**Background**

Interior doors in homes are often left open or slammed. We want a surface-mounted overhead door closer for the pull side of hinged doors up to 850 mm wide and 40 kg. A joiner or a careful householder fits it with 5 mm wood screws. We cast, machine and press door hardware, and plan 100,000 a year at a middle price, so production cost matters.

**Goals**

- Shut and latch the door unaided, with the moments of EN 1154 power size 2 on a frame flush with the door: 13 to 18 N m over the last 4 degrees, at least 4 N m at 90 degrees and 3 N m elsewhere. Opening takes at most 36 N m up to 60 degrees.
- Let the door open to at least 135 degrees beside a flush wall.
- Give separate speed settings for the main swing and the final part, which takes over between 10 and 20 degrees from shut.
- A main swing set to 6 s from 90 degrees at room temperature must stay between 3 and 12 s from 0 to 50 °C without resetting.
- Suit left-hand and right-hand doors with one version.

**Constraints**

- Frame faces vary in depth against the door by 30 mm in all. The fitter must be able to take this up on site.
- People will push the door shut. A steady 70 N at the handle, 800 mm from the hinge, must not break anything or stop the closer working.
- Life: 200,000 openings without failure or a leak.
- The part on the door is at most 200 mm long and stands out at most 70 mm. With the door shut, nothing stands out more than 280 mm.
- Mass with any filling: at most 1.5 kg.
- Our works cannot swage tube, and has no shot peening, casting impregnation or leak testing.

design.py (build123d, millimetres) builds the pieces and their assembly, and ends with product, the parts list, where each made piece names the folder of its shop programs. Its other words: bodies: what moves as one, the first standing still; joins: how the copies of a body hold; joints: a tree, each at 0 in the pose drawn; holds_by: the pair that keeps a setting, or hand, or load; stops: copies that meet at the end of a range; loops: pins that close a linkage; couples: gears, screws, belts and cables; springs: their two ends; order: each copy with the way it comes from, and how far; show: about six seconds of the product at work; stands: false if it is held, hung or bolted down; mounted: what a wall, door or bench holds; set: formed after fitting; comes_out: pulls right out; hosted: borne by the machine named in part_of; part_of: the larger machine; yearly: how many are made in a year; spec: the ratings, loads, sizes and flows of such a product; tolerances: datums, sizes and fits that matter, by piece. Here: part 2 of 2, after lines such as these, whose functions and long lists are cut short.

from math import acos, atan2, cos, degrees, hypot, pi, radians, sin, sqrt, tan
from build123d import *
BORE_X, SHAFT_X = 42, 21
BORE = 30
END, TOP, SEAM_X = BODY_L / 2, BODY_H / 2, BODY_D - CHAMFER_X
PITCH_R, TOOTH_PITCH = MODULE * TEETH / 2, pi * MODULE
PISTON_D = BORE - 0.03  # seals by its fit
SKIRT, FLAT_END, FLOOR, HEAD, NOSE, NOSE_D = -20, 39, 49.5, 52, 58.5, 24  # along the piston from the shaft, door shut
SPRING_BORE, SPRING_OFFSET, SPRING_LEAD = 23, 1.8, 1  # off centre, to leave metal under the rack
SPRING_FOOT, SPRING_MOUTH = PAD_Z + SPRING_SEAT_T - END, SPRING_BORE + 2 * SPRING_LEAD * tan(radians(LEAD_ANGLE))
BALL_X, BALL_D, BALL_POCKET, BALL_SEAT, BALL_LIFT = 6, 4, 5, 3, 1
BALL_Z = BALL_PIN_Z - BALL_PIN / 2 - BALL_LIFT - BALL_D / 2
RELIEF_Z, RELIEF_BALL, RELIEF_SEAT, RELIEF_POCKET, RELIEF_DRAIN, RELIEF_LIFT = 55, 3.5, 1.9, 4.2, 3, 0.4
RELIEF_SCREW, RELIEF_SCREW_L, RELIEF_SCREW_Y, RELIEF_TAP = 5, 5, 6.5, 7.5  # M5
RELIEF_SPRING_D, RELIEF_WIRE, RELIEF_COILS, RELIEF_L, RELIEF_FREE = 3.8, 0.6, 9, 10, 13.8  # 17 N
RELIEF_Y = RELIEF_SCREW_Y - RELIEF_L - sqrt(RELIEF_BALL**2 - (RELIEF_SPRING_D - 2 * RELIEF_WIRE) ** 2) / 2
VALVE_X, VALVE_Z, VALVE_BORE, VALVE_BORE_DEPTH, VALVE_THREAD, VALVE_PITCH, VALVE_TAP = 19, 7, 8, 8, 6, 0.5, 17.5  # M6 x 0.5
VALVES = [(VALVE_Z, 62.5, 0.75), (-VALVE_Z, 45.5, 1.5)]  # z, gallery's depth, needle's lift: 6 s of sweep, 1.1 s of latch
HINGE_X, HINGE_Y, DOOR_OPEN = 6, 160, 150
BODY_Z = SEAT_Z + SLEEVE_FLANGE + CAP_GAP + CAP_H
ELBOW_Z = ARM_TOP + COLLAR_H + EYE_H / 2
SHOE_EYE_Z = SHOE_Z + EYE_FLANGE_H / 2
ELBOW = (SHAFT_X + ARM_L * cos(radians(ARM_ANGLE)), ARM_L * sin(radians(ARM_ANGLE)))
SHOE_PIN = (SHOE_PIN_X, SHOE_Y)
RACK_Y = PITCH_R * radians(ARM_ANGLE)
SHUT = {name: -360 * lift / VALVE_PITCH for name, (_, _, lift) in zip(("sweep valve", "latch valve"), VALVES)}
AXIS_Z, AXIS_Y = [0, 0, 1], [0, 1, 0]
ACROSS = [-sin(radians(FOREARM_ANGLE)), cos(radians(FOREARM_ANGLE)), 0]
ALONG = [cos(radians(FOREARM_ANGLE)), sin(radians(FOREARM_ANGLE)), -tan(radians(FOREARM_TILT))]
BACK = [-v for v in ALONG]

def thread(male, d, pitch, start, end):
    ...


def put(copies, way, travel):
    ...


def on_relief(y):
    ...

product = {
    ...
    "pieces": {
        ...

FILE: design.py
        "Bush": {"bought": "sintered bronze plain bearing ISO 2795 12x16x8", "material": "sintered bronze", "finish": "bronze"},
        "Thrust washer": {"bought": "hardened shim ring DIN 988 12x18x1", "material": "spring steel", "finish": "steel"},
        "Check ball": {"bought": "BALL 4"},
        "Gallery plug": {"bought": "BALL 3"},
        "Ball pin": {"bought": "slotted spring pin ISO 8752 2x8", "material": "spring steel", "finish": "blackened steel"},
        "Relief ball": {"bought": "BALL 3.5"},
        "Relief screw with thread lock": {"bought": "ISO4026 M5x5"},
        "Arm washer": {"bought": "ISO7089 M6"},
        "Arm screw with thread lock": {"bought": "ISO7045 M6x10"},
        "Lock nut": {"bought": "ISO4035 M8"},

        "Elbow rivet": {"bought": "semi-tubular rivet DIN 6791 4x12", "material": "steel", "finish": "zinc steel", "set": True},
        "Shoe rivet": {"bought": "semi-tubular rivet DIN 6791 4x10", "material": "steel", "finish": "zinc steel", "set": True},
        "Door screw": {"bought": "WOOD 5x30", "hosted": True},
        "Frame screw": {"bought": "pan head wood screw 5x30, cross recess", "material": "steel", "finish": "zinc steel", "hosted": True,
                        "threads": [thread(True, 5, -2.25, [0, 0, 0], [0, 0, -30])]},
    },
    "bodies": {
        "frame": ["Shoe-1", "Shoe pin-1", "Frame screw-1", "Frame screw-2"],
        "door": ["Body-1", "Cap-1", "Spring-1", "Spring seat-1", *[f"Door screw-{i}" for i in (1, 2, 3, 4)],
                 *[f"{name}-{i}" for name in ("End plug", "Plug seal", "Sleeve", "Sleeve seal", "Shaft seal", "Bush", "Thrust washer") for i in (1, 2)],
                 *[f"Gallery plug-{i}" for i in (1, 2, 3)]],
        "arm": ["Pinion shaft-1", "Main arm-1", "Arm washer-1", "Arm screw with thread lock-1", "Elbow stud-1"],
        # With the elbow prised apart, the tube turns on the rod (21 shorter to 10 longer) to suit the frame's depth, and the nut locks it.
        # The cross rivets are stiff pivots that take up an error in the shoe's height. Both stand as the fitter has set them
        "forearm": ["Tube-1", "Elbow eye-1", "Elbow bush-1", "Elbow rivet-1", "Lock nut-1", "Rod-1", "Shoe eye-1", "Eye bush-1", "Shoe rivet-1"],
        "piston": ["Piston-1", "Ball pin-1", "Relief spring-1", "Relief screw with thread lock-1"],
        "ball": ["Check ball-1"],
        "relief ball": ["Relief ball-1"],
        "sweep valve": ["Valve-1", "Valve seal-1"],
        "latch valve": ["Valve-2", "Valve seal-2"],
    },
    "joins": [
        *[[f"Bush-{i}", f"Sleeve-{i}", "press"] for i in (1, 2)], *[[f"Gallery plug-{i}", "Body-1", "press"] for i in (1, 2, 3)],
        ["Ball pin-1", "Piston-1", "press"], ["Cap-1", "Sleeve-1", "snap"], ["Elbow bush-1", "Elbow stud-1", "snap"],
        ["Elbow stud-1", "Main arm-1", "stake"], ["Shoe pin-1", "Shoe-1", "stake"],
        # Each rivet is rolled over on its eye; it only pinches the tongue, and draws the eye shut round its bush
        ["Elbow rivet-1", "Elbow eye-1", "stake"], ["Elbow rivet-1", "Tube-1", "stake"], ["Shoe rivet-1", "Shoe eye-1", "stake"], ["Shoe rivet-1", "Rod-1", "stake"],
        ["Elbow eye-1", "Elbow bush-1", "crimp"], ["Shoe eye-1", "Eye bush-1", "crimp"],
    ],
    "joints": [
        # The door's own hinge closes the linkage; the frame and a door stop end its range
        {"name": "door", "type": "hinge", "on": "frame", "moves": "door", "at": [HINGE_X, HINGE_Y, BODY_Z], "axis": AXIS_Z, "range": [0, DOOR_OPEN], "hosted": True},
        {"name": "shaft", "type": "hinge", "on": "door", "moves": "arm", "at": [SHAFT_X, 0, BODY_Z], "axis": AXIS_Z},
        {"name": "elbow", "type": "hinge", "on": "arm", "moves": "forearm", "at": [*ELBOW, ELBOW_Z], "axis": AXIS_Z},
        {"name": "piston", "type": "slide", "on": "door", "moves": "piston", "at": [BORE_X, 0, BODY_Z], "axis": AXIS_Y},
        {"name": "check ball", "type": "slide", "on": "piston", "moves": "ball", "at": [BORE_X + BALL_X, BALL_Z + RACK_Y, BODY_Z], "axis": AXIS_Y,
         "range": [0, BALL_LIFT], "holds_by": "load"},
        {"name": "relief ball", "type": "slide", "on": "piston", "moves": "relief ball", "at": on_relief(RELIEF_Y), "axis": [0, 0, -1],
         "range": [0, RELIEF_LIFT], "holds_by": "load"},
        *[{"name": name, "type": "screw", "on": "door", "moves": name, "at": [VALVE_X, END, BODY_Z + z], "axis": AXIS_Y, "pitch": VALVE_PITCH,
           "range": [SHUT[name], 5000], "comes_out": True, "holds_by": [f"Valve seal-{i}", "Body-1"]}
          for i, name, (z, _, _) in zip((1, 2), SHUT, VALVES)],
    ],
    "loops": [{"between": ["forearm", "frame"], "at": [*SHOE_PIN, SHOE_EYE_Z], "axis": AXIS_Z}],
    "couples": [{"follows": "piston", "drive": "shaft", "ratio": radians(PITCH_R), "between": ["Piston-1", "Pinion shaft-1"]}],
    "stops": [{"joint": "check ball", "at": 0, "between": ["Check ball-1", "Piston-1"]},
              {"joint": "check ball", "at": BALL_LIFT, "between": ["Check ball-1", "Ball pin-1"]},
              {"joint": "relief ball", "at": 0, "between": ["Relief ball-1", "Piston-1"]},
              *[{"joint": name, "at": SHUT[name], "between": [f"Valve-{i}", "Body-1"]} for i, name in enumerate(SHUT, 1)]],
    "springs": [{"copy": "Spring-1", "from": ["door", [BORE_X + SPRING_OFFSET, SPRING_FOOT, BODY_Z]], "to": ["piston", [BORE_X + SPRING_OFFSET, FLOOR + RACK_Y, BODY_Z]]},
                {"copy": "Relief spring-1", "from": ["relief ball", on_relief(RELIEF_SCREW_Y - RELIEF_L)], "to": ["piston", on_relief(RELIEF_SCREW_Y)]}],
    "order": [
        put("Body-1", AXIS_Z, 50),
        put("Gallery plug-1, Gallery plug-2, Gallery plug-3", [-1, 0, 0], 20),
        {"group": "piston", "steps": [{"put": ["Piston-1"]}, put("Check ball-1", AXIS_Y, 12), put("Ball pin-1", [1, 0, 0], 15),
                                      *[put(copy, [0, 0, -1], 25) for copy in ("Relief ball-1", "Relief spring-1", "Relief screw with thread lock-1")]]},
        put("@piston", AXIS_Y, 90),
        put("Pinion shaft-1", AXIS_Z, 60),  # a gauge holds its square at the arm's angle
        *[step for i, s in ((1, -1), (2, 1)) for step in (
            {"group": f"sleeve {i}", "steps": [{"put": [f"Sleeve-{i}"]}, put(f"Shaft seal-{i}", [0, 0, -s], 15), put(f"Bush-{i}", [0, 0, -s], 15), put(f"Sleeve seal-{i}", [0, 0, -s], 15)]},
            put(f"Thrust washer-{i}", [0, 0, s], 30), put(f"@sleeve {i}", [0, 0, s], 30),
            {"group": f"valve {i}", "steps": [{"put": [f"Valve-{i}"]}, put(f"Valve seal-{i}", AXIS_Y, 10)]},
            put(f"@valve {i}", AXIS_Y, 55))],
        *[{"group": f"plug {i}", "steps": [{"put": [f"End plug-{i}"]}, put(f"Plug seal-{i}", [0, -s, 0], 15)]} for i, s in ((2, 1), (1, -1))],
        # 53 ml of door-closer fluid (ISO VG 32, viscosity index 290: 153 cSt at -5 C, 22 at 55 C) go in with the spring,
        # and leave 3 ml of air; the oil is no piece
        put("@plug 2", AXIS_Y, 30), put("Spring-1", [0, -1, 0], 130), put("Spring seat-1", [0, -1, 0], 30),
        put("@plug 1", [0, -1, 0], 30),  # a fixture squeezes the spring as this plug goes in
        put("Door screw-1, Door screw-2, Door screw-3, Door screw-4", [1, 0, 0], 90),
        {"group": "main arm", "steps": [{"put": ["Main arm-1"]}, put("Elbow stud-1", AXIS_Z, 15)]},
        put("@main arm", AXIS_Z, 20), put("Arm washer-1", AXIS_Z, 30), put("Arm screw with thread lock-1", AXIS_Z, 35),
        {"group": "tube", "steps": [{"put": ["Elbow eye-1"]}, put("Elbow bush-1", AXIS_Z, 20), put("Tube-1", BACK, 25), put("Elbow rivet-1", [-v for v in ACROSS], 20)]},
        {"group": "forearm", "steps": [{"put": ["Shoe eye-1"]}, put("Eye bush-1", [0, 0, -1], 20), put("Rod-1", ALONG, 25), put("Shoe rivet-1", ACROSS, 20),
                                       put("Shoe-1", [-1, 0, 0], 35), put("Shoe pin-1", AXIS_Z, 25), put("Lock nut-1", ALONG, 40), put("@tube", ALONG, 40)]},
        put("@forearm", AXIS_Z, 30),  # the elbow's bush snaps over the stud's knob
        put("Frame screw-1, Frame screw-2", [1, 0, 0], 50),
        put("Cap-1", [0, 0, -1], 20),
    ],
    "show": [{"move": {"door": 100, "check ball": BALL_LIFT}, "seconds": 1.8}, {"move": {"check ball": 0}, "seconds": 0.2},
             {"move": {"door": 15}, "seconds": 3.4, "steady": True}, {"move": {"door": 0}, "seconds": 0.8}],
    "spec": {
        "grams": 1300, "celsius": [-5, 55],
        "work": [{"drive": "door", "by": "arm", "out": "piston", "travel": 27, "newtons": 1000}],
        "loads": [{"joint": "door", "newton_metres": 36}, {"joint": "shaft", "newton_metres": 25}, {"in": "Body-1", "bar": 60}],
        "flows": [{"of": "hydraulic oil", "bar": 40, "in": [BORE_X - 13.5, HEAD + 4, BODY_Z], "out": [BORE_X, -40, BODY_Z], "bore": 0.15,
                   "open": {"piston": stroke, valve: 0}, "shut": {"piston": stroke, valve: SHUT[valve]}}
                  for stroke, valve in ((-15, "sweep valve"), (0, "latch valve"))],
    },
    "tolerances": {"Body": {"features": [{"at": [BORE_X, 30, 0], "d": BORE, "size": "H6", "ra": 0.4}]},
                   "Piston": {"features": [{"at": [PISTON_D / 2, 0, 40], "size": "h5", "ra": 0.4}]}},
    "stands": False,
    "part_of": "door",
    "mounted": ["Body-1", "Shoe-1", "Frame screw-1", "Frame screw-2", *[f"Door screw-{i}" for i in (1, 2, 3, 4)]],
}
